Agronomists and small crop-advice firms need pictures of a whole field, taken often and from low down. Hired aircraft cost too much for that. We want an electric six-rotor survey drone, with landing legs that retract in flight and a camera mount steadied about three axes. We sell it from our catalogue, ready to fly but without the survey camera.

The buyer carries it to the field edge, flies in dry weather over dusty soil and stubble, and lands where there is room. The camera looks ahead to inspect and straight down to map. Landings will sometimes be hard. Owners do their own repairs with hand tools.

The survey camera is given. Its body is 102 mm wide, 84 mm deep and 88 mm high, with a lens 20 mm longer in front and an ISO 1222 screw socket (1/4-20 UNC) underneath. A small sight camera rides on top.

| Need | Target or limit |
|---|---|
| Volume | 100 a year |
| Size | 800 mm between opposite rotor shafts |
| Take-off mass, all aboard | 6.2 kg |
| Camera payload | 0.6 kg |
| Hover time | 12 minutes on a 22.2 V battery |
| Full thrust | at least twice the take-off weight |
| Steady view | level to straight down, while the craft leans 25° any way |
| Turning the view, legs up | 150° to each side |
| Legs when up | wholly above the top of a level camera |
| Legs, up or down | within 8 seconds |
| Standing clearance under the camera mount | 120 mm |
| Hard landing | 3 g, on all legs at once |
| Weather | dry, dusty, 5 to 35 °C |
| Catalogue price without camera | about 5,000 euros |

## Design

**What the craft must lift and survive**

My running estimate of the mass is 6.8 kg, above the 6.2 kg asked, so I size everything for 6.8 kg. In hover each rotor carries 6.8 × 9.81 / 6 = 11 N. Twice the weight needs 133 N, or 22 N a rotor. I take 25 N as each arm's full load.

With two legs, a 3 g landing puts 6.8 × 9.81 × 3 / 2 = 100 N on each leg. These two cases size the frame.

**Rotors and battery**

Opposite shafts 800 mm apart put neighbouring rotors 400 mm apart. A 330 mm propeller leaves 70 mm between tips; a 381 mm one would leave 19 mm, too little for my liking.

Hover needs about 0.22 N m at 5,200 rpm, full thrust about 0.52 N m at 8,000 rpm. The direct-drive motors are rated at 0.35 N m and 0.55 N m peak. Six of them in hover take 6 × 0.22 × 545 rad/s = 720 W at the shafts, which with losses and electronics is about 40 A. Twelve minutes uses 8 Ah, so I fit 10 Ah and keep a fifth in reserve.

The battery goes on top. Under the hub its 66 mm height would push the camera mount down and lengthen the legs.

**Arms between two plates**

Six tubes lie between two round plates, 274 mm across and 31 mm apart. Each is held by two clamps at the hub and two under its motor. An owner can replace one arm with a hex key and a spanner, which a one-piece frame would not allow.

The arms are 25 mm aluminium tube with a 1 mm wall. The weakest place is the 12 mm lead hole, 248 mm from the rotor: 25 N × 248 mm gives about 24 MPa nominal there, low for 6061-T6. A 20 mm tube would save 15 g an arm but halve the stiffness, and arm vibration reaches the camera.

Carbon tube would save about 30 g an arm. The price aim decides against it, and against carbon sheet: the plates are phenolic laminate. I pay for that in mass.

The hub's outer clamp takes 25 × 312 / 40 = 195 N. The clamps are glass-filled nylon.

**Legs that lock without a brake**

Fixed legs would stand in the picture, so each leg swings 72°, from 4° below level to 76°. When down, the skid stands 357 × cos 76° = 86 mm outboard of its pivot, so a hard landing turns the leg with 8.6 N m. A servo on the pivot would take that through its last gear.

I use an M5 screw instead. Its nut drives a forked lever from a line 12 mm above the pivot. At the end of the swing the effective lever is 12 / cos² 36° = 18.3 mm, so the screw sees 470 N. A thrust bearing with a static rating of 2.2 kN takes this into the retract body. The thread locks itself.

Lifting a 0.2 kg leg needs less than 0.2 × 9.81 × 0.357 = 0.70 N m. The gear motor's steady 0.06 N m should give about 133 N on the nut, or 1.6 N m at the 12 mm lever. If dust raises the dry screw's friction to 0.2, about 92 N and 1.1 N m are left.

Two 12 mm square bars tie the retracts together under the hub. Pillars over the outer bolts that join bars and hub lead landing loads into both plates.

**A camera frame open to the front**

The pan motor hangs under the hub on four silicone dampers. A boom runs back from it to a post, and the roll motor stands at the post's foot, behind the camera. A cross tube and two side tubes reach forward to the tilt axis, so nothing crosses the view. Hollow-shaft motors drive each axis directly: geared servos would add backlash, and solid shafts would leave the leads outside.

- Tilt: 0.76 kg hanging 8.6 mm under its axis needs 0.064 N m looking down; the motor gives 0.14.
- Roll: 0.24 N m holds 1.23 kg up to 20 mm off centre.
- Pan: at 25° of lean, 0.14 N m holds 1.54 kg up to 22 mm off centre.

Balance therefore matters more than motor size. The side tubes slide 4 mm back and 12 mm forward, slotted hangers set the tray's height, and the camera plate slides both ways.

The roll motor carries an overhang of 1.2 N m. At 3 g its bearings, 13.5 mm apart, see 1.2 × 3 / 0.0135 = 267 N plus a share of the weight; each bears 840 N.

Each damper pulls out at 40 N, 160 N together, against about 50 N at 3 g. A wire tether backs them up.

**Processes for a hundred craft**

Twenty-four clamps a craft make 2,400 a year, enough to pay for an injection mould. The elbow, corner tees, leg tees and tilt caps number 100 or 200 a year, so they are sintered from nylon powder. That asks for 0.4 mm of play in the sockets on the 25 mm tubes, which epoxy or a pinched slit takes up.

Laminate plates are routed. Tubes are sawn, and most are drilled in jigs. Most flat aluminium parts are laser cut, with precise holes finished afterwards. Lead screws, propeller adapters and the idler's housing are turned; the motor cages and the roll bracket are milled. Motors, propellers, electronics, dampers and fasteners are bought.

**Power and leads**

One XT90 plug disconnects the battery. A round board between the plates feeds six 40 A speed controllers, which plug in above the top plate, so one can be changed without opening the hub. Phase leads run inside the arms. The rotors have no fuse, because a blown one could drop the craft.

Most of the gimbal's leads pass the pan shaft and a slack bow above it, and all that go up to the hub end in one plug. That plug, the tether's screw and the dampers release the whole gimbal.

**Building and mending it**

The bottom plate comes first, with its boards. Six finished arms are laid on it, the top plate closes the hub, and the retracts go on as one undercarriage. Deck, battery tray and antenna follow, then the gimbal, camera and battery. Propellers go on last.

The deck has a 6.5 mm driver hole over each hub clamp bolt. The nuts of the two side arms lie over the cross bars and need an open spanner.

Bonded tubes don't come apart with hand tools. A bent strut is changed together with its leg socket; how an owner mends the gimbal's bonded frame is still open, and I must settle it before release.

**Check against the brief**

The model that follows has no cure yet for its excess mass, which holds up its release.

- Volume: met; only the clamps and the rubber skid caps need moulds.
- Size: met, 800 mm.
- Take-off mass: missed. The estimate is 6.8 kg against 6.2 kg. Carbon arms would recover only about 0.18 kg. The other 0.42 kg would have to come out of plates, legs and gimbal, at a higher price. Question to the buyer: may the craft weigh 6.8 kg, or may it cost more?
- Payload: met; the take-off mass and the gimbal's loads include the 0.6 kg.
- Hover time: to be tested. The sum gives 12 minutes and leaves only the reserve.
- Thrust: to be tested; 150 N would be 2.2 times the weight.
- Steady view: to be tested. The axes travel 30° in roll and from 30° up to 120° down. Balance asks for the tray about 10 mm higher. That would leave roughly 3 mm over the sight camera, and with the camera plate also well off its middle it could touch the pan motor's cage. So the slots let the tray rise 9 mm, and the plate slide 3 mm fore and aft and 2 mm to each side. Screw play included, the sight camera's farthest corner then stays within √(17.6² + 12.3² + 85.7²) = 88.3 mm of the point where roll and tilt axes cross; the cage is 90.5 mm above it. This travel brings a camera with its weight in the middle to within about 1 mm of balance. Weight 10 mm off would leave the motors 0.6 × 9.81 × 0.010 = 0.06 N m, under half of what they hold. The hangers pass the tilt brackets with only 0.5 mm to spare. Tolerances and flex at that gap have to be added up before release, and the owner must try the range by hand after balancing.
- Turning: met, 170° each way with legs up. At the full 30° of roll a side tube would pass within about 1 mm of a supply lead that hung slack behind the hub. A snag there could cut the flight controller's supply and drop the craft, so this lead runs between the hub plates. Lowered legs stand in the way, so the controller centres the pan first.
- Legs above the camera: met, by 39 mm, or about 30 mm with the tray raised.
- Leg time: to be tested; 21.8 turns at 210 rpm take 6.2 seconds unloaded.
- Standing clearance: to be tested; it is 167 mm with the mount level. The unpowered frame can tip to full roll, where struts 25 mm shorter would leave about 107 mm, short of the 120 mm. These leave 107 + 25 × sin 76° = 131 mm, at about 8% more landing load on the retracts. The dampers' sag comes off this and has to be measured; more than 11 mm would call for longer struts.
- Hard landing: to be tested. Sideways drift could put about 1,320 N on a screw, nearly three times the straight case. The trunnion nut, fork and cheeks must first be worked out for that load.
- Weather: to be tested. Retracts and gimbal are unsealed, so dust is a known weakness. The swinging forks leave no room for covers round the lead screws, so these run on a dry lubricant instead of grease, which holds dust. The test has to show that they still lift, lock and last, and what the gimbal needs. Nothing yet covers 5 to 35 °C: the battery's capacity at the cold end, and the heat of motors and speed controllers at the warm end, have to be measured in hover.
- Price: not costed. Aluminium tube, phenolic sheet, bought motors and few moulds serve it.

design.py (build123d, millimetres) builds the pieces and their assembly, and ends with product, the parts list, where each made piece names the folder of its shop programs. Its other words: bodies: what moves as one, the first standing still; joins: how the copies of a body hold; joints: a tree, each at 0 in the pose drawn; stops: copies that meet at the end of a range; loops: pins that close a linkage; couples: gears, screws, belts and cables; cables: drawn only; order: each copy with the way it comes from, and how far; show: about six seconds of the product at work; yearly: how many are made in a year; spec: the ratings, loads, sizes and flows of such a product; drives: what moves each axis; tools: tool points with their payload; balances: it walks, flies, swims or balances. Part 1 of 4:

FILE: design.py
"""Survey hexacopter of 800 mm: six rotors, two retracting legs and a three-axis camera gimbal. +y is forward."""

import math

from build123d import *


# Heights named _Z are counted from the plane of the arms.
HUB_Z = 253.4  # in flight with its legs up, the hangers are lowest
M3, M3_CLEAR = 3, 3.3
EDGE = 0.4  # lead-in of bores and shafts

# Tubes and sheet
TUBE_D, TUBE_WALL = 25, 1
TUBE_EDGE = 0.3  # breaks the bare cut edges of arms and boom
PLATE_T, DECK_T = 2, 1.5
SOCKET_PLAY, SLEEVE_D, PINCH_SLIT = 0.1, 30, 1.2
SOCKET_BORE = TUBE_D + SOCKET_PLAY
PRINT_PLAY, PRINT_SLIT = 0.4, 2  # sockets of sintered nylon are not reamed; the slit closes their play
PRINT_BORE = TUBE_D + PRINT_PLAY

# Tube clamp
CLAMP_H, CLAMP_T, CLAMP_DRAFT = 31, 7, 0.6
CLAMP_BOLTS, CLAMP_PITCH = 32, 40
CLAMP_FLANGE = (10, 42, 2)
CLAMP_CORINGS, CLAMP_CORING = (22, 22.6), 3

# Arms
ARMS, ROTOR_R = 6, 400
ARM_START, ARM_L = 75, 350
HUB_CLAMP_R = 108  # middle of the two clamps at an arm's root
GROMMET_R, GROMMET, LAMP_GROMMET = 152, (12, 8, 15, 1.2), (8, 5, 12, 1.8)  # hole, bore, flange, its thickness
LAMP_ARMS = {"red": (4, 5), "blue": (1, 2)}
LAMP_R, LAMP_COUNT, LAMP_PITCH, LAMP_STRIP, LAMP_SIZE = 283, 9, 16.7, (150, 8, 0.6), (5, 5, 2)
LAMP_HOLE_R = 194
MOTOR_PLATE, MOTOR_PLATE_CORNER, MOTOR_PLATE_BORE = (50, 42), 4, 10

# Hub
HUB_R = 137
TOP_Z = CLAMP_H / 2 + PLATE_T  # upper face of the top plate
FLOOR_Z = -CLAMP_H / 2  # upper face of the bottom plate
BAY = 180 / ARMS  # from an arm to the middle of the bay beside it
ARM_WINDOW, BAY_WINDOW, CLAMP_WINDOW = (58, 24, 16), (48, 28, 21), (105, 18, 16)  # radius, length, width
LEAD_WINDOWS, LEAD_WINDOW = [(0, 60), (0, -52)], (30, 16)
STANDOFF_R, STANDOFF_D, STANDOFF_L, SPACER_L = 119.5, 6, 30, 10
SPACER_STUD, SPACER_TAP, SPACER_UNDERCUT, WASHER = 6, 6, (2.35, 0.75), (7, 3.2, 0.5)
DECK_Z, DECK_R, DECK_CORNER = TOP_Z + STANDOFF_L, 154, 4
DECK_WINDOW, DRIVER_HOLE = (92, 44, 26), 6.5  # the arms' bolts are driven and drawn out through the deck
TRAY, TRAY_HOLES, TRAY_WINDOW, TRAY_WINDOW_PITCH = (58, 150), (44, 124), (30, 30), 44
TRAY_Z = DECK_Z + DECK_T + SPACER_L
PAD = (56, 112, 3)
BATTERY, BATTERY_EDGE, BATTERY_CAP = (58, 170, 66), 3, 15
SEAM = (0.8, 0.4)  # width and depth of the line where two covers meet
BATTERY_Z = TRAY_Z + DECK_T + PAD[2]
STRAP_W, STRAP_T, STRAP_PITCH = 22, 1.5, 48
BALANCE_PLUG, BALANCE_X, BALANCE_Z = (10, 5, 14), -16, BATTERY_Z + 26

# Antenna
MAST_ARM, MAST_SIDE = 5, 5
FOOT_D, FOOT_TOP_D, FOOT_STRAIGHT, FOOT_BORE, FOOT_DEPTH = 15, 10, 18, 4.2, 28
FOOT_SCREW_Z, FOOT_SCREW_L, INSERT_D, INSERT_L, INSERT_R = 12, 5, 4, 4, 7.2
MAST_D, MAST_L, MAST_TIE_Z, MAST_TIE = 4, 150, 131, (2.5, 2, 4)  # the tie: width, room for the lead, head
SEAT_D, SEAT_T, SEAT_CONE, SEAT_H, SEAT_BORE, SEAT_DEPTH = 30, 2, (6.5, 13), 12, 4.1, 8
ANTENNA_D, ANTENNA_H = 45, 10
MAST_Z = DECK_Z - FOOT_DEPTH
SEAT_Z = MAST_Z + MAST_L - SEAT_DEPTH

# Rotor motor; heights from its mounting face
MOTOR_D, MOTOR_H, MOTOR_PCD, MOTOR_SHAFT = 42, 36, 25, 5
MOTOR_BASE_D, MOTOR_BASE_T, MOTOR_BASE_H, MOTOR_VENT = 39, 4.5, 10.5, (19, 3.5)
MOTOR_RING = (11, 30)
MOTOR_CAP_T, MOTOR_CAP_VENT, MOTOR_CAP_VENTS = 4, (11, 3), 6
STATOR_D, STATOR_H, STATOR_Z, STATOR_HUB = 35, 15, 12.5, 14
SLOTS, POLES, AIR_GAP, MAGNET_T = 12, 14, 0.3, 1.7
MOTOR_BEARING, MOTOR_BEARINGS_Z = (5, 11, 5), (3, 23)  # size 685
RUNNING = 0.04  # play of a shaft in a bought unit
ADAPTER_D, ADAPTER_H, ADAPTER_SEAT_D, ADAPTER_SEAT_H = 22, 8.5, 16, 13.5
ADAPTER_PCD, ADAPTER_HOLE, ADAPTER_SINK, ADAPTER_FLANGE, ADAPTER_PILOT = 15, 2.7, 4.9, 4.5, 3
STUD_D, STUD_L = 5, 22
PROP_D, PROP_PITCH, PROP_HUB_D, PROP_HUB_H, WASHER_T = 330, 140, 17, 7.5, 1
# radius, chord, thickness, steepest blade angle
BLADE = [(4, 10, 4.6, 6), (18, 13, 4.4, 16), (36, 22, 3.6, 24), (58, 28, 3, 24), (85, 27, 2.5, 24), (112, 23, 2, 24), (136, 18, 1.5, 24), (153, 13, 1.2, 24), (PROP_D / 2, 6, 0.8, 24)]
BLADE_ANGLES = (125, 5, 70, 95, 12, 35)

# Electrics
ESC_R, ESC = 96, (52, 24, 10)
ESC_PLUG, ESC_PLUG_NOSE = (16, 8, 16), (13.5, 6, 7)  # XT60
TIE_W, TIE_T, TIE_SLOT, TIE_HEAD = 3.6, 1, (5.5, 3.2), (4.5, 5.5, 3.5)
PDB_D, PDB_HOLES, PDB_EAR, BOARD_T, BOARD_HOLE = 66, 56, 5, 1.6, 3.2
PDB_MAIN_X, PDB_PAD_R, PDB_PAD_SIDE, PDB_TAP_SIDE = 11, 26, 5, 1.9
PDB_MAIN_HOLE, PDB_PAD_HOLE = 4.8, 2.3  # for 8 and 14 AWG
BOARD_SPACER = 5
BOARD_Z = FLOOR_Z + BOARD_SPACER
LEG_BOARD, LEG_BOARD_HOLES, LEG_BOARD_Y = (48, 42), (40, 34), 108
LEG_BOARD_SOCKETS = {"supply": (7, -16.3), "command": (-7, -16), "right motor": (19.5, -5), "right switch": (19.5, 8), "left motor": (-19.5, -5), "left switch": (-19.5, 8)}
SOCKET_H, COMMAND_SOCKET_H, SUPPLY_SOCKET_H, PLUG_ROOM = 6, 7, 11, 14  # JST PH, JST XH and XT30; the straight run of a lead through its plug and into its first bend
BAY_UNIT_R = 108
REGULATOR, RADIO, BUZZER, RECEIVER, ARMING = (40, 22, 10), (42, 24, 11), (14, 9), (36, 22, 12), (22, 14, 6)
REGULATOR_BAYS, RADIO_BAY, BUZZER_BAY = {"6 V": 30, "12 V": 210}, 330, 150
RECEIVER_R, ARMING_AT = 94, (50, 87)
PILOT, PILOT_PLATE, PILOT_DAMPERS = (44, 68, 14), (50, 76), (36, 62)
PILOT_DAMPER_H, PILOT_DAMPER_D, DAMPER_NECK, PILOT_DAMPER_HEAD, DAMPER_BORE = 10, 11, 6.5, (8.5, 1.5), 3
PILOT_Z = TOP_Z + PILOT_DAMPER_H + DECK_T
PILOT_SEAT = (30, 48, 2)
CONTROLLER, CONTROLLER_Y = (52, 44, 13), -92
HARNESS_PLUG, HARNESS_NOSE, HARNESS_PLUG_X = (32, 7, 5), (30, 5, 5), 8  # 2 x 15 ways of 2 mm pitch
TRANSMITTER, TRANSMITTER_Y = (24, 36, 7), -92
LAMP_AT, STATUS_LAMP = (24, -31), (12, 6, 8)

# Battery plug, XT90
PLUG_AT, PLUG, PLUG_NOSE, PLUG_Z, PLUG_GRIP = (-19, -148), (22, 11, 25), (18, 8, 8), -4, 0.06
SENSOR_H, SENSOR_FOOT_W, SENSOR_TAB, SENSOR_SCREWS, SENSOR_SCREW_Y = 56, 12, (22, 28, 2), 13, -127

# Cross bars and retracts; x is outboard
BAR, BAR_WALL, BAR_L, BAR_Y = 12, 2, 268, 20
BAR_BOLTS_X, BAR_END_BOLT_X = (66, 107), 128
BAR_Z = -TOP_Z - SPACER_L - BAR / 2
RETRACT_T = 3
RETRACT_Z = BAR_Z - BAR / 2 - RETRACT_T  # underside of the retract plate
RETRACT_PLATE_X, RETRACT_PLATE_W, RETRACT_NOSE_W = (60, 153), 52, 34
PIVOT_X, LEVER_ARM, PIVOT_D, PIVOT_SEAT, PIVOT_L = 136, 12, 5, 4.98, 32
LEG_DROOP, LEG_SWING, LEG_L = 4, 72, 357
BODY_X, BODY_W, BODY_H = (80, 116), 24, 16
SCREW_Z = RETRACT_Z - BODY_H / 2
PIVOT_Z = SCREW_Z - LEVER_ARM
NUT_TRAVEL = 2 * LEVER_ARM * math.tan(math.radians(LEG_SWING / 2))
NUT_X = PIVOT_X - NUT_TRAVEL / 2
BODY_ROOM, BODY_WEB_X, KEY_HOLE = 13, (97, 109), 4  # a thrust bearing lies in the room on each side of the web
BODY_SIDE_X, BODY_SIDE_Z, BODY_TOP_X, BODY_TOP_Y, BODY_TAP = (91, 111), 4, (97, 105), 9, 9
DOWEL, DOWEL_X, DOWEL_Z, DOWEL_SEAT, DOWEL_HOLE, DOWEL_DEPTH = (3, 6), (85, 112), -4.5, 2.98, 3.02, 4.5  # pressed into the body, a slip fit in the cheek
DOWEL_SLOT = (0.6, 3.04)  # travel and width: the outer dowel locates the cheek, the inner one only keeps it from turning
FLANGE_SCREW_Y, FLANGE_SCREW, FLANGE_TAP, FLANGE_HOLE, FLANGE_H = 9, 2.5, 7, 2.7, 14
CHEEK_T, CHEEK_X, CHEEK_LOBE_X, CHEEK_LOBE_H, CHEEK_CORNER = 2.5, (66, 150), 118, 10, 3
PIVOT_BUSH, SCREW_BUSH = (5, 7, 5, 11, 1), (6, 8, 6, 12, 1)  # bore, outside, length, flange, its thickness
GEARBOX, GEAR_CAN, GEAR_ENCODER, GEAR_SHAFT, GEAR_SHAFT_L, GEAR_FLAT, GEAR_BOSS, GEAR_SCREWS = (12, 10, 9), 15, 8, 3, 10, 1, 4, 9  # N20
LEAD_D, LEAD_PITCH, LEAD_X, LEAD_HUB_D, LEAD_JOURNAL, LEAD_SET_X, LEAD_BORE_L = 5, 0.8, (82, 150), 9, 5.96, 85, 7
THRUST_BEARING, THRUST_RING = (6, 12, 4.5), 1.3  # F6-12M
LEAD_RELIEF, SHAFT_PLAY = (3.8, 1.5), 0.02
NUT_D, NUT_W, TRUNNION_D, TRUNNION_SLOT = 9, 10, 4.95, 5.1
FORK_W, FORK_GAP, FORK_HUB_R, FORK_FLOOR, LEVER_W, LEVER_L, LEVER_SLOT_R = 21.7, 10.6, 7, 6.5, 12, 18, 11.3
LEVER_LEAN = LEG_SWING / 2 + LEG_DROOP
BARREL_D, BARREL_X, BARREL_FLOOR_X, BARREL_BOLT_X, BARREL_FLAT = 29, (16, 48), 19, 40, 14
NECK_CORNER = 2.5
DOWN_SWITCH, DOWN_SWITCH_AT, DOWN_MAGNET, DOWN_MAGNET_X, MAGNET_PLAY = (8, 10, 16), (121, -13.5), (5, 2), 3, 0.1

# Legs
SKID_D, SKID_L, SKID_CAP_D, SKID_CAP_L, SKID_CAP_BORE, SKID_CAP_DEPTH = 16, 384, 24, 26, 15.4, 20
SKID_BORE = SKID_D + 0.2  # a push fit: the strut lets the tee's slit close only half as far at the skid
SKID_CAP_NOSE, SKID_CAP_RIM, SKID_CAP_GROOVES, SKID_CAP_GROOVE = 7, 2, (4, 8), 0.6
TEE_L, TEE_COLLAR_D, TEE_COLLAR_L, TEE_SKID_D, TEE_SKID_L, TEE_TAPER = 43, 31, 7, 21, 40, 12
STRUT_SHORT = TEE_TAPER  # from the strut's end to the skid's axis: the socket ends where the taper begins and keeps its full wall
STRUT_L = LEG_L - STRUT_SHORT - BARREL_FLOOR_X
TEE_BOLT_X, TEE_BOSS_H, TEE_LUG_AT, TEE_LUG_H, BOSS_D = -38.5, 15, (-15, 18), 5, 9

# Gimbal
DAMPERS, DAMPER_D, DAMPER_HEAD = (120, 90), 15, (11, 2)
HANG_Z = -44.5  # upper face of the gimbal plate, which sways 5 clear of the cross bars
HANG_WAIST, HANG_EAR, HANG_ROOT_Y = 30, 9, 36
TETHER_AT, TETHER_D, TETHER_STOP, TETHER_EYE, TETHER_BARREL = (40, -43), 1.2, (6, 4), (7, 1), (3, 5, 12)
DRIVE_D, DRIVE_H, DRIVE_BORE, DRIVE_BASE_PCD = 44, 16, 8, 19
DRIVE_BASE_T, DRIVE_BOSS, DRIVE_FACE_T, DRIVE_SHAFT = 2.5, (24, 4.5), 3.2, 10
DRIVE_STATOR, DRIVE_HUB, DRIVE_BEARING, DRIVE_BEARINGS_Z, DRIVE_CIRCLIP = (38, 7), 18, (10, 15, 4), (4.5, 9.5), 0.7  # size 6700
ROLL_H, ROLL_FLANGE, ROLL_SCREWS = 25, (40, 40, 4), (32, 32)
ROLL_STATOR, ROLL_STATOR_Z, ROLL_HUB, ROLL_BEARING, ROLL_BEARINGS_Z = (38, 13), 7, 21, (10, 19, 5), (3, 16.5)  # size 6800
CAGE, CAGE_WEB, CAGE_GAP, CAGE_WINDOW, CAGE_WINDOW_CORNER = (50, 42, 29), 2, 1, 30, 3  # the split housing that holds a tube on a gimbal motor; its web keeps the screws' tips off the winding
CAGE_WAY, CAGE_SINK, CAGE_TAP = 16, (6, 3.2), 10
PAN_Z = HANG_Z - PLATE_T
BOOM_Z = PAN_Z - DRIVE_H - CAGE[2] / 2
BOOM_Y, POST_Y, POST_Z = (-52, 107), -82, (-146, -94)
ELBOW_FRONT_Y, ELBOW_BOLT_Y, ELBOW_FOOT_Z, ELBOW_BOLT_Z, ELBOW_WAY = -27, -39, -122, -111, 18
BOLT_FLATS = 28.8  # over the seats of a cross bolt's head and nut
WIRE_HOLE, ELBOW_PORT_Z = 10, -86
ELBOW_SEAT_T = 2.5  # the ledge that the post stops on
ROLL_Z = -182
BRACKET_FOOT_Z, BRACKET_WALL, BRACKET_W, BRACKET_WALL_Z, WEB_CORNER = -151, 4, 40, (-202, POST_Z[0]), 3
SPIGOT_D, SPIGOT_BORE, BRACKET_TOP_Z, BRACKET_BOLT_Z = 22.7, 15, -126, -136  # inside the post
ROLL_FACE_Y = -104  # where the roll motor stands on its bracket
CROSS_Y = ROLL_FACE_Y + ROLL_H + CAGE[2] / 2
SIDE_X, SIDE_Y, CROSS_SHORT = 108, (-131, 1), 15
SIDE_TRAVEL = (-4, 12)  # how far the side tubes slide for balance
CORNER_Y, CORNER_BRANCH, CORNER_RIBS, CORNER_RIB = (-36, 19), 44, (-34, -8, 17), (32, 4)
CORNER_BOLT_X, CORNER_RELIEF_Y, T_SCREW_AT, CORNER_BOSS_H, T_SCREW = -36, -17, (-19, -24), 12, 4
T_STEM_D, T_STEM_H, T_HANDLE, T_LEVER, T_SCREW_L = 7, 6, (14, 4, 3.5), (23, 5, 2.5), 31
TILT_Y, TILT_ANGLE = 31, -5
KNUCKLE_Y, KNUCKLE_GROOVES, KNUCKLE_GROOVE = (-36, 5), (-16, -8), (28.4, 3)  # sleeve of the tilt bracket
TONGUE_X, TONGUE_T, TONGUE_H, KNUCKLE_WAYS_X, KNUCKLE_WAY = 0.5, 5, 26, (-2.2, 8.7), 5
TILT_FACE_X = SIDE_X + TONGUE_X
CAP_D, CAP_H, CAP_NECK, CAP_RECESS, CAP_WAY, CAP_EDGE = 34, 15.5, 4, (26, 4), (7, 9.5), 2.5
IDLER_L, IDLER_BEARING, IDLER_FLANGE, IDLER_WAY = 12, (8, 16, 5), (32, 3.5), 5.5  # bearing 688
IDLER_TAP, IDLER_PRESS = 5, 0.012
CABLE_BUSH, PLATE_BUSH, IDLER_BUSH = (8, 10, 6, 12, 1), (8, 10, 3, 12, 1), (4, IDLER_WAY, 10, 9.5, 0.75)  # bore, outside, length, flange, its thickness
HANGER_T, HANGER_W, HANGER_L, HANGER_BOSS_D, HANGER_BLEND = 5, 20, 71, 33, 12
HANGER_SLOTS, HANGER_SLOT_Z, HANGER_GROOVE = 10, (-60, -51), (6.3, 1.8)  # these slots and the camera plate's end before the sight camera can touch the pan cage
HANGER_X = TILT_FACE_X - DRIVE_H  # outer face; the hangers are straight, without a crank, and pass inside the side tubes as the camera looks down
SHELF_Z, SHELF_W, SHELF_T, SHELF_SLOT, SHELF_TAP = -57, 20, 6, 28, 9  # upper face, from the tilt axis
SHELF_L = 2 * (HANGER_X - HANGER_T)
SHELF_WINDOWS_X, SHELF_WINDOW = (47, 67), (17, 12)
SLIDE, SLIDE_SCREWS, SLIDE_TRAVEL, SLIDE_GROOVE, SLIDE_SINK = (36, 40, 6), 24, 6, (5.7, 3), (13, 2.5)  # the camera plate
CAMERA, CAMERA_X, CAMERA_EDGE, CAMERA_PAD_T = (102, 84, 88), -5, 1.5, 1.5
CAMERA_FRONT, CAMERA_LID = 10, (58, 72)  # its front cover, and the lid in each side
LENS_D, LENS_L, LENS_GLASS = 44, 20, (34, 3)
TRIPOD_D, TRIPOD_PITCH, TRIPOD_CLEAR, TRIPOD_DEPTH, TRIPOD_PROUD = 6.35, 1.27, 6.6, 5.5, 4.5  # 1/4-20 UNC, socket and screw to ISO 1222
TRIPOD_HEAD, TRIPOD_L = (12, 2), 9.5  # 3/8 long
SIGHT, SIGHT_STEM, SIGHT_SCREEN, SIGHT_LEG = (35, 18, 31), (9, 16, 8), (22, 16, 1), (2, 4)
SIGHT_LENS = (12, 4)
IMU, IMU_X = (18, 18, 6), 47  # on the tray, under the camera

ON = (Align.CENTER, Align.CENTER, Align.MIN)
UNDER = (Align.CENTER, Align.CENTER, Align.MAX)
CUT = Mode.SUBTRACT


# Shared outlines and patterns

def polar(radius, angle, side=0):
    """The point at a radius and angle, moved sideways."""
    c, s = math.cos(math.radians(angle)), math.sin(math.radians(angle))
    return radius * c - side * s, radius * s + side * c


def span(width, middle=0):
    return middle - width / 2, middle + width / 2


def grid(size):
    return [(i * size[0] / 2, j * size[1] / 2) for i in (-1, 1) for j in (-1, 1)]


def bolt_circle(diameter):
    return [polar(diameter / 2, 45 + 90 * k) for k in range(4)]


ARM_ANGLES = [360 / ARMS * k for k in range(ARMS)]
BAY_ANGLES = [a - BAY for a in ARM_ANGLES]
CAGE_BOLTS = grid((CLAMP_PITCH, CLAMP_BOLTS))
HUB_BOLTS = [polar(HUB_CLAMP_R + x, a, y) for a in ARM_ANGLES for x, y in CAGE_BOLTS]
STANDOFFS = [polar(STANDOFF_R, a) for k, a in enumerate(ARM_ANGLES) if k != MAST_ARM]
FOOT_R = HUB_CLAMP_R + CLAMP_PITCH / 2
MAST_AT = polar(FOOT_R, ARM_ANGLES[MAST_ARM], MAST_SIDE)
DECK_POSTS = STANDOFFS + grid(TRAY_HOLES)  # the last four carry the battery
BAR_BOLTS = [p for x in BAR_BOLTS_X for p in grid((2 * x, 2 * BAR_Y))]
INNER_BAR_BOLTS, PILLARS = BAR_BOLTS[:4], BAR_BOLTS[4:]  # pillars lead the outer bolts' load into both hub plates
PDB_BOLTS, LEG_BOARD_BOLTS = grid((PDB_HOLES, PDB_HOLES)), [(x, LEG_BOARD_Y + y) for x, y in grid(LEG_BOARD_HOLES)]
BODY_TOP_SCREWS = [(x, y) for x in BODY_TOP_X for y in span(2 * BODY_TOP_Y)]
TEE_LUGS = [(TEE_LUG_AT[0], s * TEE_LUG_AT[1]) for s in (-1, 1)]
ELBOW_BOLTS = [(ELBOW_BOLT_Y, BOOM_Z), (POST_Y, ELBOW_BOLT_Z)]
SENSOR_BOLTS = [(PLUG_AT[0] + s * SENSOR_SCREWS / 2, SENSOR_SCREW_Y) for s in (-1, 1)]


def half_section(points):
    """The half section of a round piece, from (radius, height) corners."""
    with BuildSketch(Plane.XZ) as section:
        Polygon(*points, align=None)
    return section.sketch


def ring(outside, bore, z0, z1, mode=Mode.ADD):
    with BuildSketch(Plane.XY.offset(z0), mode=Mode.PRIVATE) as section:
        Circle(outside / 2)
        if bore:
            Circle(bore / 2, mode=CUT)
    extrude(section.sketch, amount=z1 - z0, mode=mode)


def holes(points, diameter):
    with Locations(*points):
        Circle(diameter / 2, mode=CUT)


def windows(window, angles):
    radius, length, width = window
    with Locations(*[Location(polar(radius, a), a) for a in angles]):
        RectangleRounded(length, width, width / 3, mode=CUT)


def bores(points, diameter, z0, z1):
    with Locations(*[(x, y, z0) for x, y in points]):
        Cylinder(diameter / 2, z1 - z0, align=ON, mode=CUT)


def rod_x(diameter, x0, x1, y=0, z=0, mode=Mode.ADD):
    with Locations(((x0 + x1) / 2, y, z)):
        Cylinder(diameter / 2, abs(x1 - x0), rotation=(0, 90, 0), mode=mode)


def rod_y(diameter, y0, y1, x=0, z=0, mode=Mode.ADD):
    with Locations((x, (y0 + y1) / 2, z)):
        Cylinder(diameter / 2, abs(y1 - y0), rotation=(90, 0, 0), mode=mode)


def block(xs, ys, zs, mode=Mode.ADD):
    with Locations((sum(xs) / 2, sum(ys) / 2, sum(zs) / 2)):
        Box(abs(xs[1] - xs[0]), abs(ys[1] - ys[0]), abs(zs[1] - zs[0]), mode=mode)


# Plates

def make_top_plate():
    with BuildPart() as plate:
        with BuildSketch():
            Circle(HUB_R)
            holes(HUB_BOLTS + DECK_POSTS + PILLARS, M3_CLEAR)
            holes(grid(PILOT_DAMPERS), DAMPER_NECK)
            windows(ARM_WINDOW, ARM_ANGLES)
            windows(BAY_WINDOW, BAY_ANGLES)
            with Locations(*[Location(polar(ESC_R, a, s * (ESC[1] + TIE_SLOT[1]) / 2), a) for a in BAY_ANGLES for s in (-1, 1)]):
                SlotOverall(TIE_SLOT[0] + TIE_SLOT[1], TIE_SLOT[1], mode=CUT)
        extrude(amount=PLATE_T)
    return plate.part


def make_bottom_plate():
    with BuildPart() as plate:
        with BuildSketch():
            Circle(HUB_R)
            holes(HUB_BOLTS + BAR_BOLTS + PDB_BOLTS + LEG_BOARD_BOLTS + SENSOR_BOLTS + [TETHER_AT], M3_CLEAR)
            holes(grid(DAMPERS), DAMPER_NECK)
            windows(CLAMP_WINDOW, [a for a in ARM_ANGLES if a % 180])  # none over the cross bars
            with Locations(*LEAD_WINDOWS):
                RectangleRounded(*LEAD_WINDOW, LEAD_WINDOW[1] / 3, mode=CUT)
        extrude(amount=PLATE_T)
    return plate.part


def make_deck():
    with BuildPart() as deck:
        with BuildSketch() as outline:
            RegularPolygon(DECK_R, ARMS)
            fillet(outline.vertices(), DECK_CORNER)
            holes(DECK_POSTS, M3_CLEAR)
            holes([MAST_AT], FOOT_BORE)
            holes(HUB_BOLTS, DRIVER_HOLE)
            windows(DECK_WINDOW, BAY_ANGLES)
        extrude(amount=DECK_T)
    return deck.part


def make_battery_tray():
    with BuildPart() as tray:
        with BuildSketch():
            RectangleRounded(*TRAY, DECK_CORNER)
            holes(grid(TRAY_HOLES), M3_CLEAR)
            with GridLocations(0, TRAY_WINDOW_PITCH, 1, 3):
                RectangleRounded(*TRAY_WINDOW, DECK_CORNER, mode=CUT)
        extrude(amount=DECK_T)
    return tray.part


def make_pilot_plate():
    with BuildPart() as plate:
        with BuildSketch():
            RectangleRounded(*PILOT_PLATE, DAMPER_NECK)
            holes(grid(PILOT_DAMPERS), DAMPER_NECK)
        extrude(amount=DECK_T)
    return plate.part


def make_motor_plate():
    with BuildPart() as plate:
        with BuildSketch():
            RectangleRounded(*MOTOR_PLATE, MOTOR_PLATE_CORNER)
            holes(CAGE_BOLTS + bolt_circle(MOTOR_PCD), M3_CLEAR)
            Circle(MOTOR_PLATE_BORE / 2, mode=CUT)
        extrude(amount=PLATE_T)
    return plate.part


def make_gimbal_plate():
    with BuildPart() as plate:
        with BuildSketch() as outline:
            Rectangle(2 * HANG_WAIST, DAMPERS[1])
            with GridLocations(0, DAMPERS[1], 1, 2):
                SlotCenterToCenter(DAMPERS[0], 2 * HANG_EAR)
            fillet([v for v in outline.vertices() if abs(abs(v.X) - HANG_WAIST) < 0.01 and abs(abs(v.Y) - HANG_ROOT_Y) < 0.01], HANG_EAR)
            holes(grid(DAMPERS), DAMPER_NECK)
            holes(bolt_circle(DRIVE_BASE_PCD) + [TETHER_AT], M3_CLEAR)
            Circle(PLATE_BUSH[1] / 2, mode=CUT)
        extrude(amount=PLATE_T)
    return plate.part


def make_retract_plate():
    root, nose = RETRACT_PLATE_X
    shoulder = BAR_L / 2
    side = [(root, RETRACT_PLATE_W / 2), (shoulder, RETRACT_PLATE_W / 2), (nose, RETRACT_NOSE_W / 2)]
    with BuildPart() as plate:
        with BuildSketch() as outline:
            Polygon(*[(x, -y) for x, y in side], *side[::-1], align=None)
            fillet(outline.vertices(), CHEEK_CORNER)
            holes([(x, s * BAR_Y) for x in (*BAR_BOLTS_X, BAR_END_BOLT_X) for s in (-1, 1)], M3_CLEAR)
            holes(BODY_TOP_SCREWS, M3_CLEAR)
        extrude(amount=RETRACT_T)
    return plate.part


def make_battery_pad():
    with BuildPart() as pad:
        with BuildSketch():
            RectangleRounded(*PAD[:2], DECK_CORNER)
        extrude(amount=PAD[2])
    return pad.part


def make_camera_pad():
    with BuildPart() as pad:
        with BuildSketch():
            RectangleRounded(*SLIDE[:2], DECK_CORNER)
            Circle(TRIPOD_CLEAR / 2, mode=CUT)
        extrude(amount=CAMERA_PAD_T)
    return pad.part


def make_power_board():
    with BuildPart() as board:
        with BuildSketch() as outline:
            Circle(PDB_D / 2)
            for angle in (45, -45):
                SlotCenterToCenter(PDB_HOLES * math.sqrt(2), 2 * PDB_EAR, rotation=angle)
            fillet([v for v in outline.vertices() if abs(math.hypot(v.X, v.Y) - PDB_D / 2) < 0.01 and abs(v.Y) > 1], PDB_EAR / 2)
            holes(grid((PDB_HOLES, PDB_HOLES)), BOARD_HOLE)
            holes([(x, 0) for x in span(2 * PDB_MAIN_X)], PDB_MAIN_HOLE)
            holes([polar(PDB_PAD_R, a, side) for a in BAY_ANGLES for side in span(2 * PDB_PAD_SIDE)], PDB_PAD_HOLE)
        extrude(amount=BOARD_T)
    return board.part


def make_retract_board():
    with BuildPart() as board:
        with BuildSketch():
            RectangleRounded(*LEG_BOARD, CHEEK_CORNER)
            holes(grid(LEG_BOARD_HOLES), BOARD_HOLE)
        extrude(amount=BOARD_T)
    return board.part


# Tubes; each lies along x from 0. A hole is (x, way in, diameter, through both walls).

ARM_HOLES = [(GROMMET_R - ARM_START, (0, 0, -1), GROMMET[0], False), (LAMP_HOLE_R - ARM_START, (0, 0, 1), LAMP_GROMMET[0], False)]
STRUT_HOLES = [(x - BARREL_FLOOR_X, (0, 0, -1), M3_CLEAR, True) for x in (BARREL_BOLT_X, LEG_L + TEE_BOLT_X)]
BOOM_HOLES = [(-BOOM_Y[0], (0, 0, -1), GROMMET[0], False), (ELBOW_BOLT_Y - BOOM_Y[0], (0, -1, 0), M3_CLEAR, True)]
POST_HOLES = [(BRACKET_BOLT_Z - POST_Z[0], (0, 0, -1), M3_CLEAR, True), (ELBOW_BOLT_Z - POST_Z[0], (0, -1, 0), M3_CLEAR, True)]
CROSS_L = 2 * (SIDE_X - CROSS_SHORT)
CROSS_HOLES = [(CROSS_L / 2, (0, 1, 0), GROMMET[0], False), *[(x, (0, 1, 0), M3_CLEAR, True) for x in span(2 * (SIDE_X + CORNER_BOLT_X), CROSS_L / 2)]]
BAR_HOLES = [(BAR_L / 2 + s * x, (0, 0, -1), M3_CLEAR, True) for x in (*BAR_BOLTS_X, BAR_END_BOLT_X) for s in (-1, 1)]
BOOM_L, POST_L, SIDE_L = (b - a for a, b in (BOOM_Y, POST_Z, SIDE_Y))


def cross_holes(places, across):
    for x, way, diameter, through in places:
        with Locations(Plane(Vector(x, 0, 0) - Vector(way) * across / 2, z_dir=way)):
            Cylinder(diameter / 2, across if through else across / 2, align=ON, mode=CUT)


def tube(length, places=(), diameter=TUBE_D):
    with BuildPart() as piece:
        with BuildSketch(Plane.YZ):
            Circle(diameter / 2)
            Circle(diameter / 2 - TUBE_WALL, mode=CUT)
        extrude(amount=length)
        cross_holes(places, diameter + 2)
    return piece.part


def open_tube(length, places):
    """Both ends are chamfered, outside for the hand and inside for the leads."""
    with BuildPart() as piece:
        add(tube(length, places))
        chamfer(piece.faces().filter_by(Plane.YZ).edges(), TUBE_EDGE)
    return piece.part


def make_arm():
    with BuildPart() as arm:
        add(open_tube(ARM_L, ARM_HOLES))
        lamp_hole = arm.faces().sort_by(SortBy.AREA)[-1].inner_wires().sort_by(Axis.X)[-1]
        chamfer(lamp_hole.edges(), TUBE_EDGE)  # on an arm without lamps no grommet covers this rim
    return arm.part


def make_strut():
    return tube(STRUT_L, STRUT_HOLES)


def make_skid():
    return tube(SKID_L, diameter=SKID_D)


def make_boom():
    return open_tube(BOOM_L, BOOM_HOLES)


def make_post():
    return tube(POST_L, POST_HOLES)


def make_cross_tube():
    return tube(CROSS_L, CROSS_HOLES)


def side_slot():
    """Runs on the corner tee's cable bush, which keys the tube and stops it at both ends."""
    with BuildSketch(Plane.XZ) as slot:
        with Locations((CROSS_Y - SIDE_Y[0] - sum(SIDE_TRAVEL) / 2, 0)):
            SlotCenterToCenter(SIDE_TRAVEL[1] - SIDE_TRAVEL[0], CABLE_BUSH[1])
    return slot.sketch


def make_side_tube():
    with BuildPart() as side:
        add(tube(SIDE_L))
        extrude(side_slot(), amount=TUBE_D, dir=(0, 1, 0), mode=CUT)
    return side.part


def make_cross_bar():
    with BuildPart() as bar:
        with BuildSketch(Plane.YZ):
            Rectangle(BAR, BAR)
            Rectangle(BAR - 2 * BAR_WALL, BAR - 2 * BAR_WALL, mode=CUT)
        extrude(amount=BAR_L)
        cross_holes(BAR_HOLES, BAR + 2)
    return bar.part


# Mouldings and prints

def clamp_pin():
    """Half of a bolt hole, drafted from the clamp's middle."""
    with BuildPart() as pin:
        Cone(M3_CLEAR / 2, M3_CLEAR / 2 + CLAMP_H / 2 * math.tan(math.radians(CLAMP_DRAFT)), CLAMP_H / 2, align=ON)
    return pin.part


def make_tube_clamp():
    """The tube lies along x through the origin; each flange bears on a plate or a nut."""
    with BuildPart() as clamp:
        with BuildSketch():
            SlotCenterToCenter(CLAMP_BOLTS, CLAMP_T, rotation=90)
        extrude(amount=CLAMP_H / 2, both=True)
        for z in span(CLAMP_H - CLAMP_FLANGE[2]):
            with BuildSketch(Plane.XY.offset(z)):
                RectangleRounded(*CLAMP_FLANGE[:2], CLAMP_T / 2)
            extrude(amount=CLAMP_FLANGE[2] / 2, both=True)
        rod_x(SOCKET_BORE, -CLAMP_T, CLAMP_T, mode=CUT)
        for x in span(CLAMP_T):
            socket_mouth((x, 0, 0), (x, 0, 0), SOCKET_BORE)
        for y, z in grid(CLAMP_CORINGS):
            rod_x(CLAMP_CORING, -CLAMP_T, CLAMP_T, y, z, CUT)
        add([Pos(0, y, 0) * turn * clamp_pin() for y in span(CLAMP_BOLTS) for turn in (Location(), Rot(180, 0, 0))], mode=CUT)
        block((-CLAMP_T, CLAMP_T), (0, CLAMP_FLANGE[1]), span(PINCH_SLIT), CUT)
    return clamp.part


def make_skid_cap():
    with BuildPart() as cap:
        Cylinder(SKID_CAP_D / 2, SKID_CAP_L, align=ON)
        fillet(cap.edges().sort_by(Axis.Z)[-1], SKID_CAP_NOSE)
        fillet(cap.edges().sort_by(Axis.Z)[0], SKID_CAP_RIM)
        with Locations(*[(0, 0, z) for z in SKID_CAP_GROOVES]):
            Torus(SKID_CAP_D / 2 + SKID_CAP_GROOVE, 1.5 * SKID_CAP_GROOVE, mode=CUT)
        bore = SKID_CAP_BORE / 2
        revolve(half_section([(0, 0), (bore + 1, 0), (bore, 1), (bore, SKID_CAP_DEPTH), (0, SKID_CAP_DEPTH)]), Axis.Z, mode=CUT)
    return cap.part


def make_leg_tee():
    """The skid lies along y through the origin, the strut comes from -x; the slit lets the bolts pinch both."""
    with BuildPart() as tee:
        rod_x(BARREL_D, -TEE_L, -TEE_TAPER)
        rod_x(TEE_COLLAR_D, -TEE_L, TEE_COLLAR_L - TEE_L)
        with Locations((-TEE_TAPER / 2, 0, 0)):
            Cone(BARREL_D / 2, TEE_SKID_D / 2 - 1, TEE_TAPER, rotation=(0, 90, 0))
        rod_y(TEE_SKID_D, *span(TEE_SKID_L))
        with BuildSketch():
            with Locations((TEE_LUG_AT[0], 0)):
                SlotCenterToCenter(2 * TEE_LUG_AT[1], BOSS_D, rotation=90)
            with Locations((TEE_LUG_AT[0] / 2, 0)):
                Rectangle(-TEE_LUG_AT[0], TEE_SKID_L - 2)
        extrude(amount=TEE_LUG_H, both=True)
        with Locations((TEE_BOLT_X, 0, 0)):
            Cylinder(BOSS_D / 2 - 0.5, 2 * TEE_BOSS_H)
        for z0, z1 in ((TEE_BOSS_H, TEE_COLLAR_D), (-TEE_COLLAR_D, -TEE_BOSS_H)):
            bores([(TEE_BOLT_X, 0)], BOSS_D - 1, z0, z1)
        rod_x(PRINT_BORE, -TEE_L, -STRUT_SHORT, mode=CUT)
        rod_y(SKID_BORE, *span(TEE_SKID_L), mode=CUT)
        rod_x(SKID_D - 2, -TEE_L, 0, mode=CUT)
        socket_mouth((-TEE_L, 0, 0), (-1, 0, 0))
        for y in span(TEE_SKID_L):
            socket_mouth((0, y, 0), (0, y, 0), SKID_BORE)
        block((-TEE_L, 0), span(2 * TEE_SKID_L), span(PRINT_SLIT), CUT)
        bores(TEE_LUGS + [(TEE_BOLT_X, 0)], M3_CLEAR, -TEE_COLLAR_D, TEE_COLLAR_D)
    return tee.part


def make_mast_foot():
    with BuildPart() as foot:
        with BuildSketch():
            RectangleRounded(*CLAMP_FLANGE[:2], CLAMP_T / 2)
            holes([(0, s * CLAMP_BOLTS / 2) for s in (-1, 1)], M3_CLEAR)
        extrude(amount=PLATE_T)
        with Locations((0, MAST_SIDE, 0)):
            Cylinder(FOOT_D / 2, FOOT_STRAIGHT, align=ON)
        with Locations((0, MAST_SIDE, FOOT_STRAIGHT)):
            Cone(FOOT_D / 2, FOOT_TOP_D / 2, STANDOFF_L - FOOT_STRAIGHT, align=ON)
        bores([(0, MAST_SIDE)], FOOT_BORE, STANDOFF_L - FOOT_DEPTH, STANDOFF_L)
        chamfer(foot.edges().group_by(Axis.Z)[-1].sort_by(SortBy.RADIUS)[0], EDGE)
        rod_x(INSERT_D, INSERT_R - INSERT_L, FOOT_D, MAST_SIDE, FOOT_SCREW_Z, CUT)
        rod_x(M3_CLEAR, 0, FOOT_D, MAST_SIDE, FOOT_SCREW_Z, CUT)
    return foot.part


def socket_mouth(at, way, bore=PRINT_BORE):
    """The lead-in of a tube socket that opens toward way."""
    with Locations(Plane(at, z_dir=way)):
        Cone(bore / 2 - 1, bore / 2 + 2 * EDGE, 1 + 2 * EDGE, align=UNDER, mode=CUT)


def make_elbow():
    """Joins boom and post; drawn about the pan axis and the plane of the arms."""
    start, end = Vector(0, BOOM_Y[0], BOOM_Z), Vector(0, POST_Y, POST_Z[1])
    knee = [Plane(start, x_dir=(1, 0, 0), z_dir=(0, -1, 0)),
            Plane((start + end) / 2 + Vector(0, -1, 1), x_dir=(1, 0, 0), z_dir=(0, -1, -1)),
            Plane(end, x_dir=(1, 0, 0), z_dir=(0, 0, -1))]
    with BuildPart() as elbow:
        for plane in knee:
            with BuildSketch(plane):
                Circle(SLEEVE_D / 2)
        loft()
        rod_y(SLEEVE_D, BOOM_Y[0], ELBOW_FRONT_Y, z=BOOM_Z)
        with Locations((0, POST_Y, POST_Z[1])):
            Cylinder(SLEEVE_D / 2, POST_Z[1] - ELBOW_FOOT_Z, align=UNDER)
        for plane in (*knee[:-1], knee[-1].offset(-ELBOW_SEAT_T)):
            with BuildSketch(plane):
                Circle(ELBOW_WAY / 2)
        loft(mode=CUT)
        bores([(0, POST_Y)], ELBOW_WAY, POST_Z[1], POST_Z[1] + ELBOW_SEAT_T)
        rod_y(WIRE_HOLE, knee[1].origin.Y, POST_Y - SLEEVE_D, z=ELBOW_PORT_Z, mode=CUT)
        rod_y(PRINT_BORE, BOOM_Y[0], ELBOW_FRONT_Y, z=BOOM_Z, mode=CUT)
        bores([(0, POST_Y)], PRINT_BORE, ELBOW_FOOT_Z, POST_Z[1])
        socket_mouth((0, ELBOW_FRONT_Y, BOOM_Z), (0, 1, 0))
        socket_mouth((0, POST_Y, ELBOW_FOOT_Z), (0, 0, -1))
        for y, z in ELBOW_BOLTS:
            rod_x(M3_CLEAR, -SLEEVE_D, SLEEVE_D, y, z, CUT)
            for x in span(BOLT_FLATS):
                rod_x(BOSS_D - 1, x, 2 * x, y, z, CUT)
    return elbow.part


def make_corner_tee():
    """The cross tube comes from -x and is bonded and bolted in. The side tube slides along y; the T screw pinches it in the slit rear collar."""
    with BuildPart() as tee:
        rod_y(SLEEVE_D, *CORNER_Y)
        rod_x(SLEEVE_D - 0.4, -CORNER_BRANCH, 0)
        for y in CORNER_RIBS:
            rod_y(CORNER_RIB[0], *span(CORNER_RIB[1], y))
        with BuildSketch():
            with Locations((0, T_SCREW_AT[1])):
                SlotCenterToCenter(-2 * T_SCREW_AT[0], BOSS_D + 1)
            split(bisect_by=Plane.YZ, keep=Keep.BOTTOM)
        extrude(amount=CORNER_BOSS_H, both=True)
        rod_y(PRINT_BORE, *CORNER_Y, mode=CUT)
        rod_x(PRINT_BORE, -CORNER_BRANCH, -CROSS_SHORT, mode=CUT)
        rod_x(CABLE_BUSH[1] + SOCKET_PLAY, -CORNER_BRANCH, 0, mode=CUT)
        for at, way in (((0, CORNER_Y[0], 0), (0, -1, 0)), ((0, CORNER_Y[1], 0), (0, 1, 0)), ((-CORNER_BRANCH, 0, 0), (-1, 0, 0))):
            socket_mouth(at, way)
        block((-CORNER_BRANCH, 0), (CORNER_Y[0], CORNER_RELIEF_Y), span(PRINT_SLIT), CUT)
        block((-CORNER_BRANCH, 0), span(PRINT_SLIT, CORNER_RELIEF_Y), span(CORNER_RIB[0]), CUT)
        bores([T_SCREW_AT], T_SCREW + PRINT_PLAY, -SLEEVE_D, SLEEVE_D)
        rod_y(M3_CLEAR, *span(SLEEVE_D), CORNER_BOLT_X, mode=CUT)
        for y in span(BOLT_FLATS):
            rod_y(BOSS_D - 1, y, 2 * y, CORNER_BOLT_X, mode=CUT)
    return tee.part


def make_tilt_cap():
    """Covers the leads where they turn into the tilt axis; they come from -y."""
    with BuildPart() as cap:
        with Locations((0, 0, CAP_NECK)):
            Cylinder(CAP_D / 2, CAP_H - CAP_NECK, align=ON)
        fillet(cap.edges().filter_by(GeomType.CIRCLE), CAP_EDGE)
        Cylinder(TONGUE_H / 2, CAP_NECK, align=ON)
        bores([(0, 0)], CAP_RECESS[0], CAP_H - CAP_RECESS[1], CAP_H)
        bores(bolt_circle(DRIVE_BASE_PCD), M3_CLEAR, 0, CAP_H)
        with BuildSketch():
            with Locations((0, -CAP_D / 2)):
                SlotCenterToCenter(CAP_D, CAP_WAY[0], rotation=90)
        extrude(amount=CAP_WAY[1], mode=CUT)
    return cap.part


# Turned pieces; sections are (radius, height)

ADAPTER_SECTION = [(ADAPTER_D / 2 - EDGE, 0), (ADAPTER_D / 2, EDGE), (ADAPTER_D / 2, ADAPTER_H), (ADAPTER_SEAT_D / 2, ADAPTER_H), (ADAPTER_SEAT_D / 2, ADAPTER_SEAT_H),
                   (STUD_D / 2, ADAPTER_SEAT_H), (STUD_D / 2, ADAPTER_SEAT_H + STUD_L - 0.5), (STUD_D / 2 - 0.5, ADAPTER_SEAT_H + STUD_L)]
SEAT_SECTION = [(SEAT_CONE[0] / 2, 0), (SEAT_CONE[1] / 2, SEAT_H - SEAT_T), (SEAT_D / 2, SEAT_H - SEAT_T), (SEAT_D / 2, SEAT_H)]
LEAD_SHOULDER_X = BODY_WEB_X[0] - SCREW_BUSH[4] - THRUST_BEARING[2]
LEAD_NUT_X = BODY_WEB_X[1] + SCREW_BUSH[4] + THRUST_BEARING[2]
JOURNAL_END_X = LEAD_NUT_X - 0.3
LEAD_THREAD_X = JOURNAL_END_X + LEAD_RELIEF[1]
LEAD_SECTION = [(LEAD_HUB_D / 2 - EDGE, LEAD_X[0]), (LEAD_HUB_D / 2, LEAD_X[0] + EDGE), (LEAD_HUB_D / 2, LEAD_SHOULDER_X), (LEAD_JOURNAL / 2, LEAD_SHOULDER_X),
                (LEAD_JOURNAL / 2, JOURNAL_END_X), (LEAD_D / 2, JOURNAL_END_X), (LEAD_D / 2, LEAD_X[1] - 0.5), (LEAD_D / 2 - 0.5, LEAD_X[1])]
TRUNNION_END = BODY_W / 2 + CHEEK_T
TRUNNION_HALF = [(NUT_D / 2, NUT_W / 2), (TRUNNION_D / 2, NUT_W / 2), (TRUNNION_D / 2, TRUNNION_END - EDGE), (TRUNNION_D / 2 - EDGE, TRUNNION_END)]
IDLER_SEAT_Z = IDLER_L - IDLER_BEARING[2]
IDLER_SECTION = [(DRIVE_D / 2 - 1, 0), (DRIVE_D / 2, 1), (DRIVE_D / 2, IDLER_L - 1), (DRIVE_D / 2 - 1, IDLER_L)]
IDLER_SEAT_R, STUB_R = (IDLER_BEARING[1] - IDLER_PRESS) / 2, (IDLER_BEARING[0] + IDLER_PRESS / 2) / 2
IDLER_BORE = [(IDLER_SEAT_R + EDGE, IDLER_L), (IDLER_SEAT_R, IDLER_L - EDGE), (IDLER_SEAT_R, IDLER_SEAT_Z), (IDLER_BEARING[1] / 2 - 1.5, IDLER_SEAT_Z), (IDLER_BEARING[1] / 2 - 1.5, 0)]
STUB_SECTION = [(STUB_R - EDGE, IDLER_SEAT_Z), (STUB_R, IDLER_SEAT_Z + EDGE), (STUB_R, IDLER_L), (IDLER_BEARING[0] / 2 + 1, IDLER_L),
                (IDLER_BEARING[0] / 2 + 1, DRIVE_H - IDLER_FLANGE[1]), (IDLER_FLANGE[0] / 2, DRIVE_H - IDLER_FLANGE[1]), (IDLER_FLANGE[0] / 2, DRIVE_H)]


def solid_section(outside):
    return half_section([(0, outside[0][1]), *outside, (0, outside[-1][1])])


def make_propeller_adapter():
    with BuildPart() as adapter:
        revolve(solid_section(ADAPTER_SECTION), Axis.Z)
        bores([(0, 0)], MOTOR_SHAFT, 0, ADAPTER_PILOT + 1)
        bores(bolt_circle(ADAPTER_PCD), ADAPTER_HOLE, 0, ADAPTER_H)
        bores(bolt_circle(ADAPTER_PCD), ADAPTER_SINK, ADAPTER_FLANGE, ADAPTER_SEAT_H)
    return adapter.part


def make_antenna_seat():
    with BuildPart() as seat:
        revolve(solid_section(SEAT_SECTION), Axis.Z)
        bores([(0, 0)], SEAT_BORE, 0, SEAT_DEPTH)
    return seat.part


def make_lead_screw():
    """Along z, which is x of the retract."""
    with BuildPart() as screw:
        revolve(solid_section(LEAD_SECTION), Axis.Z)
        ring(LEAD_HUB_D, LEAD_RELIEF[0], JOURNAL_END_X, LEAD_THREAD_X, CUT)
        bores([(0, 0)], GEAR_SHAFT + SHAFT_PLAY, LEAD_X[0], LEAD_X[0] + LEAD_BORE_L)
        rod_x(M3, 0, LEAD_HUB_D, z=LEAD_SET_X, mode=CUT)
    return screw.part


def make_trunnion_nut():
    with BuildPart() as nut:
        revolve(solid_section([(r, -z) for r, z in TRUNNION_HALF[::-1]] + TRUNNION_HALF), Axis.Z)
        rod_x(LEAD_D, -NUT_D, NUT_D, mode=CUT)
    return nut.part


def make_idler_housing():
    with BuildPart() as housing:
        revolve(half_section(IDLER_SECTION + IDLER_BORE), Axis.Z)
        bores(bolt_circle(DRIVE_BASE_PCD), M3, 0, IDLER_TAP)
    return housing.part


def make_idler_shaft():
    with BuildPart() as shaft:
        revolve(solid_section(STUB_SECTION), Axis.Z)
        bores([(0, 0)], IDLER_WAY, 0, DRIVE_H)
        bores(bolt_circle(MOTOR_PCD), M3, 0, DRIVE_H)
    return shaft.part

# Milled and laser-cut pieces

def make_retract_body():
    """About the lead screw's axis."""
    with BuildPart() as body:
        block(BODY_X, span(BODY_W), span(BODY_H))
        for end, web in zip(BODY_X, BODY_WEB_X):
            rod_x(BODY_ROOM, end, web, mode=CUT)
        rod_x(SCREW_BUSH[1], *BODY_WEB_X, mode=CUT)
        chamfer([e for e in body.edges().filter_by(GeomType.CIRCLE) if e.center().X in BODY_X], EDGE)
        for s in (-1, 1):
            rod_x(FLANGE_SCREW, BODY_X[0], BODY_X[0] + FLANGE_TAP, y=s * FLANGE_SCREW_Y, mode=CUT)
            for x in BODY_SIDE_X:
                rod_y(M3, s * BODY_W / 2, s * (BODY_W / 2 - BODY_TAP), x, BODY_SIDE_Z, CUT)
            for x in DOWEL_X:
                rod_y(DOWEL_SEAT, s * BODY_W / 2, s * (BODY_W / 2 - DOWEL_DEPTH), x, DOWEL_Z, CUT)
        bores(BODY_TOP_SCREWS, M3, BODY_H / 2 - BODY_TAP, BODY_H / 2)
        bores([(LEAD_SET_X, 0)], KEY_HOLE, 0, BODY_H / 2)
    return body.part


def make_cheek():
    """In the flat, with y upward from the lead screw's axis."""
    top, low, lobe = BODY_H / 2, -BODY_H / 2, -LEVER_ARM - CHEEK_LOBE_H
    with BuildPart() as cheek:
        with BuildSketch() as outline:
            Polygon((CHEEK_X[0], top), (CHEEK_X[0], low), (CHEEK_LOBE_X, low), (PIVOT_X - CHEEK_LOBE_H, lobe), (PIVOT_X + CHEEK_LOBE_H / 2, lobe),
                    (CHEEK_X[1], -LEVER_ARM - CHEEK_LOBE_H / 3), (CHEEK_X[1], top), align=None)
            fillet(outline.vertices(), CHEEK_CORNER)
            holes([(x, BODY_SIDE_Z) for x in BODY_SIDE_X], M3_CLEAR)
            holes([(DOWEL_X[1], DOWEL_Z)], DOWEL_HOLE)
            with Locations((DOWEL_X[0], DOWEL_Z)):
                SlotCenterToCenter(*DOWEL_SLOT, mode=CUT)
            holes([(PIVOT_X, -LEVER_ARM)], PIVOT_BUSH[1])
            with Locations((PIVOT_X, 0)):
                SlotCenterToCenter(NUT_TRAVEL, TRUNNION_SLOT, mode=CUT)
        extrude(amount=CHEEK_T)
    return cheek.part


def make_motor_flange():
    with BuildPart() as flange:
        with BuildSketch():
            RectangleRounded(BODY_W - 0.4, FLANGE_H, CHEEK_CORNER)
            Circle(GEAR_BOSS / 2 + 0.1, mode=CUT)
            holes([(s * GEAR_SCREWS / 2, 0) for s in (-1, 1)], 1.8)
            holes([(s * FLANGE_SCREW_Y, 0) for s in (-1, 1)], FLANGE_HOLE)
        extrude(amount=CHEEK_T)
    return flange.part


def fork_outline():
    """The socket's hub, neck and slotted lever, with y upward."""
    root = BARREL_X[0]
    with BuildSketch() as outline:
        Circle(FORK_HUB_R)
        with Locations((root / 2, 0)):
            Rectangle(root, 2 * FORK_HUB_R)
        with Locations((root - NECK_CORNER / 2, 0)):
            Rectangle(NECK_CORNER, 2 * (FORK_HUB_R + NECK_CORNER))
        holes([(root - NECK_CORNER, y) for y in span(2 * (FORK_HUB_R + NECK_CORNER))], 2 * NECK_CORNER)
        with Locations(Location(polar(LEVER_L / 2, 90 + LEVER_LEAN), 90 + LEVER_LEAN)):
            RectangleRounded(LEVER_L, LEVER_W, 1.5)
        fillet([v for v in outline.vertices() if math.hypot(v.X, v.Y) < FORK_HUB_R + 1 and abs(v.X) > 0.01], NECK_CORNER)
        with Locations(Location(polar(LEVER_SLOT_R + LEVER_L / 2, 90 + LEVER_LEAN), 90 + LEVER_LEAN)):
            SlotCenterToCenter(LEVER_L, TRUNNION_SLOT, mode=CUT)
    return outline.sketch


def make_leg_socket():
    """About the pivot, with the strut along x."""
    with BuildPart() as socket:
        extrude(Plane.XZ * fork_outline(), amount=FORK_W / 2, both=True)
        with Locations(Location((0, 0, 0), (0, -LEVER_LEAN, 0)) * Pos(0, 0, FORK_FLOOR)):
            Box(LEVER_W + 2 * NECK_CORNER, FORK_GAP, LEVER_L, align=ON, mode=CUT)
        rod_x(BARREL_D, *BARREL_X)
        rod_x(SOCKET_BORE, BARREL_FLOOR_X, BARREL_X[1], mode=CUT)
        chamfer(socket.edges().group_by(Axis.X)[-1], EDGE)
        rod_y(PIVOT_SEAT, *span(FORK_W), mode=CUT)
        bores([(BARREL_BOLT_X, 0)], M3_CLEAR, -BARREL_D, BARREL_D)
        for z0, z1 in ((BARREL_FLAT, BARREL_D), (-BARREL_D, -BARREL_FLAT)):
            bores([(BARREL_BOLT_X, 0)], BOSS_D - 1, z0, z1)
        bores([(DOWN_MAGNET_X, 0)], DOWN_MAGNET[0] + MAGNET_PLAY, -FORK_HUB_R, DOWN_MAGNET[1] - FORK_HUB_R)
    return socket.part


def cage_outline():
    with BuildSketch() as outline:
        RectangleRounded(*CAGE[:2], MOTOR_PLATE_CORNER)
    return outline.sketch


def cage_half():
    """Two saddles under a web; the tube lies along x through the origin."""
    top = CAGE[2] / 2
    with BuildPart() as half:
        extrude(Plane.XY.offset(top) * cage_outline(), amount=CAGE_GAP / 2 - top)
        with BuildSketch(Plane.XZ):
            RectangleRounded(CAGE_WINDOW, CAGE[2] - 2 * CAGE_WEB, CAGE_WINDOW_CORNER)
        extrude(amount=CAGE[1], both=True, mode=CUT)
        rod_x(TUBE_D, *span(CAGE[0]), mode=CUT)
        bores([(0, 0)], CAGE_WAY, 0, top)
    return half.part


def make_cage_seat():
    """The half that is screwed to the motor's bell."""
    with BuildPart() as seat:
        add(cage_half())
        bores(bolt_circle(MOTOR_PCD), M3_CLEAR, 0, CAGE[2] / 2)
        bores(CAGE_BOLTS, M3, 0, CAGE_GAP / 2 + CAGE_TAP)
    return seat.part


def make_cage_cap():
    with BuildPart() as cap:
        add(cage_half())
        bores(CAGE_BOLTS, M3_CLEAR, 0, CAGE[2] / 2)
        bores(CAGE_BOLTS, CAGE_SINK[0], CAGE[2] / 2 - CAGE_SINK[1], CAGE[2] / 2)
    return cap.part


def bracket_outline():
    """The roll bracket's wall, seen from the front."""
    with BuildSketch() as outline:
        with Locations((0, sum(BRACKET_WALL_Z) / 2)):
            RectangleRounded(BRACKET_W, BRACKET_WALL_Z[1] - BRACKET_WALL_Z[0], CHEEK_CORNER)
    return outline.sketch


def make_roll_bracket():
    """About the post's axis, with heights from the plane of the arms."""
    face = ROLL_FACE_Y - POST_Y
    with BuildPart() as bracket:
        extrude(Plane.XZ.offset(-face) * bracket_outline(), amount=BRACKET_WALL)
        block(span(SLEEVE_D), (face, 0), (BRACKET_FOOT_Z, BRACKET_WALL_Z[1]))
        fillet([e for e in bracket.edges().filter_by(Axis.Z) if abs(e.center().Y - face) < 0.01 and abs(e.center().X) < SLEEVE_D / 2 + 0.01], WEB_CORNER)
        ring(SLEEVE_D, 0, BRACKET_FOOT_Z, POST_Z[0])
        ring(SPIGOT_D, SPIGOT_BORE, POST_Z[0], BRACKET_TOP_Z)
        chamfer(bracket.edges().group_by(Axis.Z)[-1], EDGE)
        rod_y(M3_CLEAR, *span(TUBE_D), z=BRACKET_BOLT_Z, mode=CUT)
        rod_y(CABLE_BUSH[1], face - BRACKET_WALL, face, z=ROLL_Z, mode=CUT)
        for x, z in grid(ROLL_SCREWS):
            rod_y(M3_CLEAR, face - BRACKET_WALL, face, x, ROLL_Z + z, CUT)
    return bracket.part


def tongue_outline():
    """The tilt bracket's tongue, with x forward."""
    with BuildSketch() as outline:
        with Locations((TILT_Y, 0)):
            Circle(TONGUE_H / 2)
        with Locations(((KNUCKLE_Y[1] + TILT_Y) / 2, 0)):
            Rectangle(TILT_Y - KNUCKLE_Y[1], TONGUE_H)
    return outline.sketch


def make_tilt_bracket():
    """About the side tube's axis, which is y; +x is outboard."""
    with BuildPart() as bracket:
        rod_y(SLEEVE_D, *KNUCKLE_Y)
        rod_y(SOCKET_BORE, KNUCKLE_Y[0], SIDE_Y[1], mode=CUT)
        chamfer(bracket.edges().group_by(Axis.Y)[0], EDGE)
        for y in KNUCKLE_GROOVES:
            with BuildSketch(Plane.XZ.offset(-y)):
                Circle(SLEEVE_D)
                Circle(KNUCKLE_GROOVE[0] / 2, mode=CUT)
            extrude(amount=KNUCKLE_GROOVE[1] / 2, both=True, mode=CUT)
        extrude(Plane.YZ.offset(TONGUE_X) * tongue_outline(), amount=TONGUE_T)
        for x in KNUCKLE_WAYS_X:  # inboard to the motor, outboard to the tilt axis
            rod_y(KNUCKLE_WAY, SIDE_Y[1], KNUCKLE_Y[1], x, mode=CUT)
        rod_x(DRIVE_BORE, 0, SLEEVE_D, TILT_Y, mode=CUT)
        for y, z in bolt_circle(DRIVE_BASE_PCD):
            rod_x(M3_CLEAR, 0, SLEEVE_D, TILT_Y + y, z, CUT)
    return bracket.part


def hanger_slots(width):
    with BuildSketch() as slots:
        with Locations(*[(s * HANGER_SLOTS / 2, sum(HANGER_SLOT_Z) / 2) for s in (-1, 1)]):
            SlotCenterToCenter(HANGER_SLOT_Z[1] - HANGER_SLOT_Z[0], width, rotation=90)
    return slots.sketch
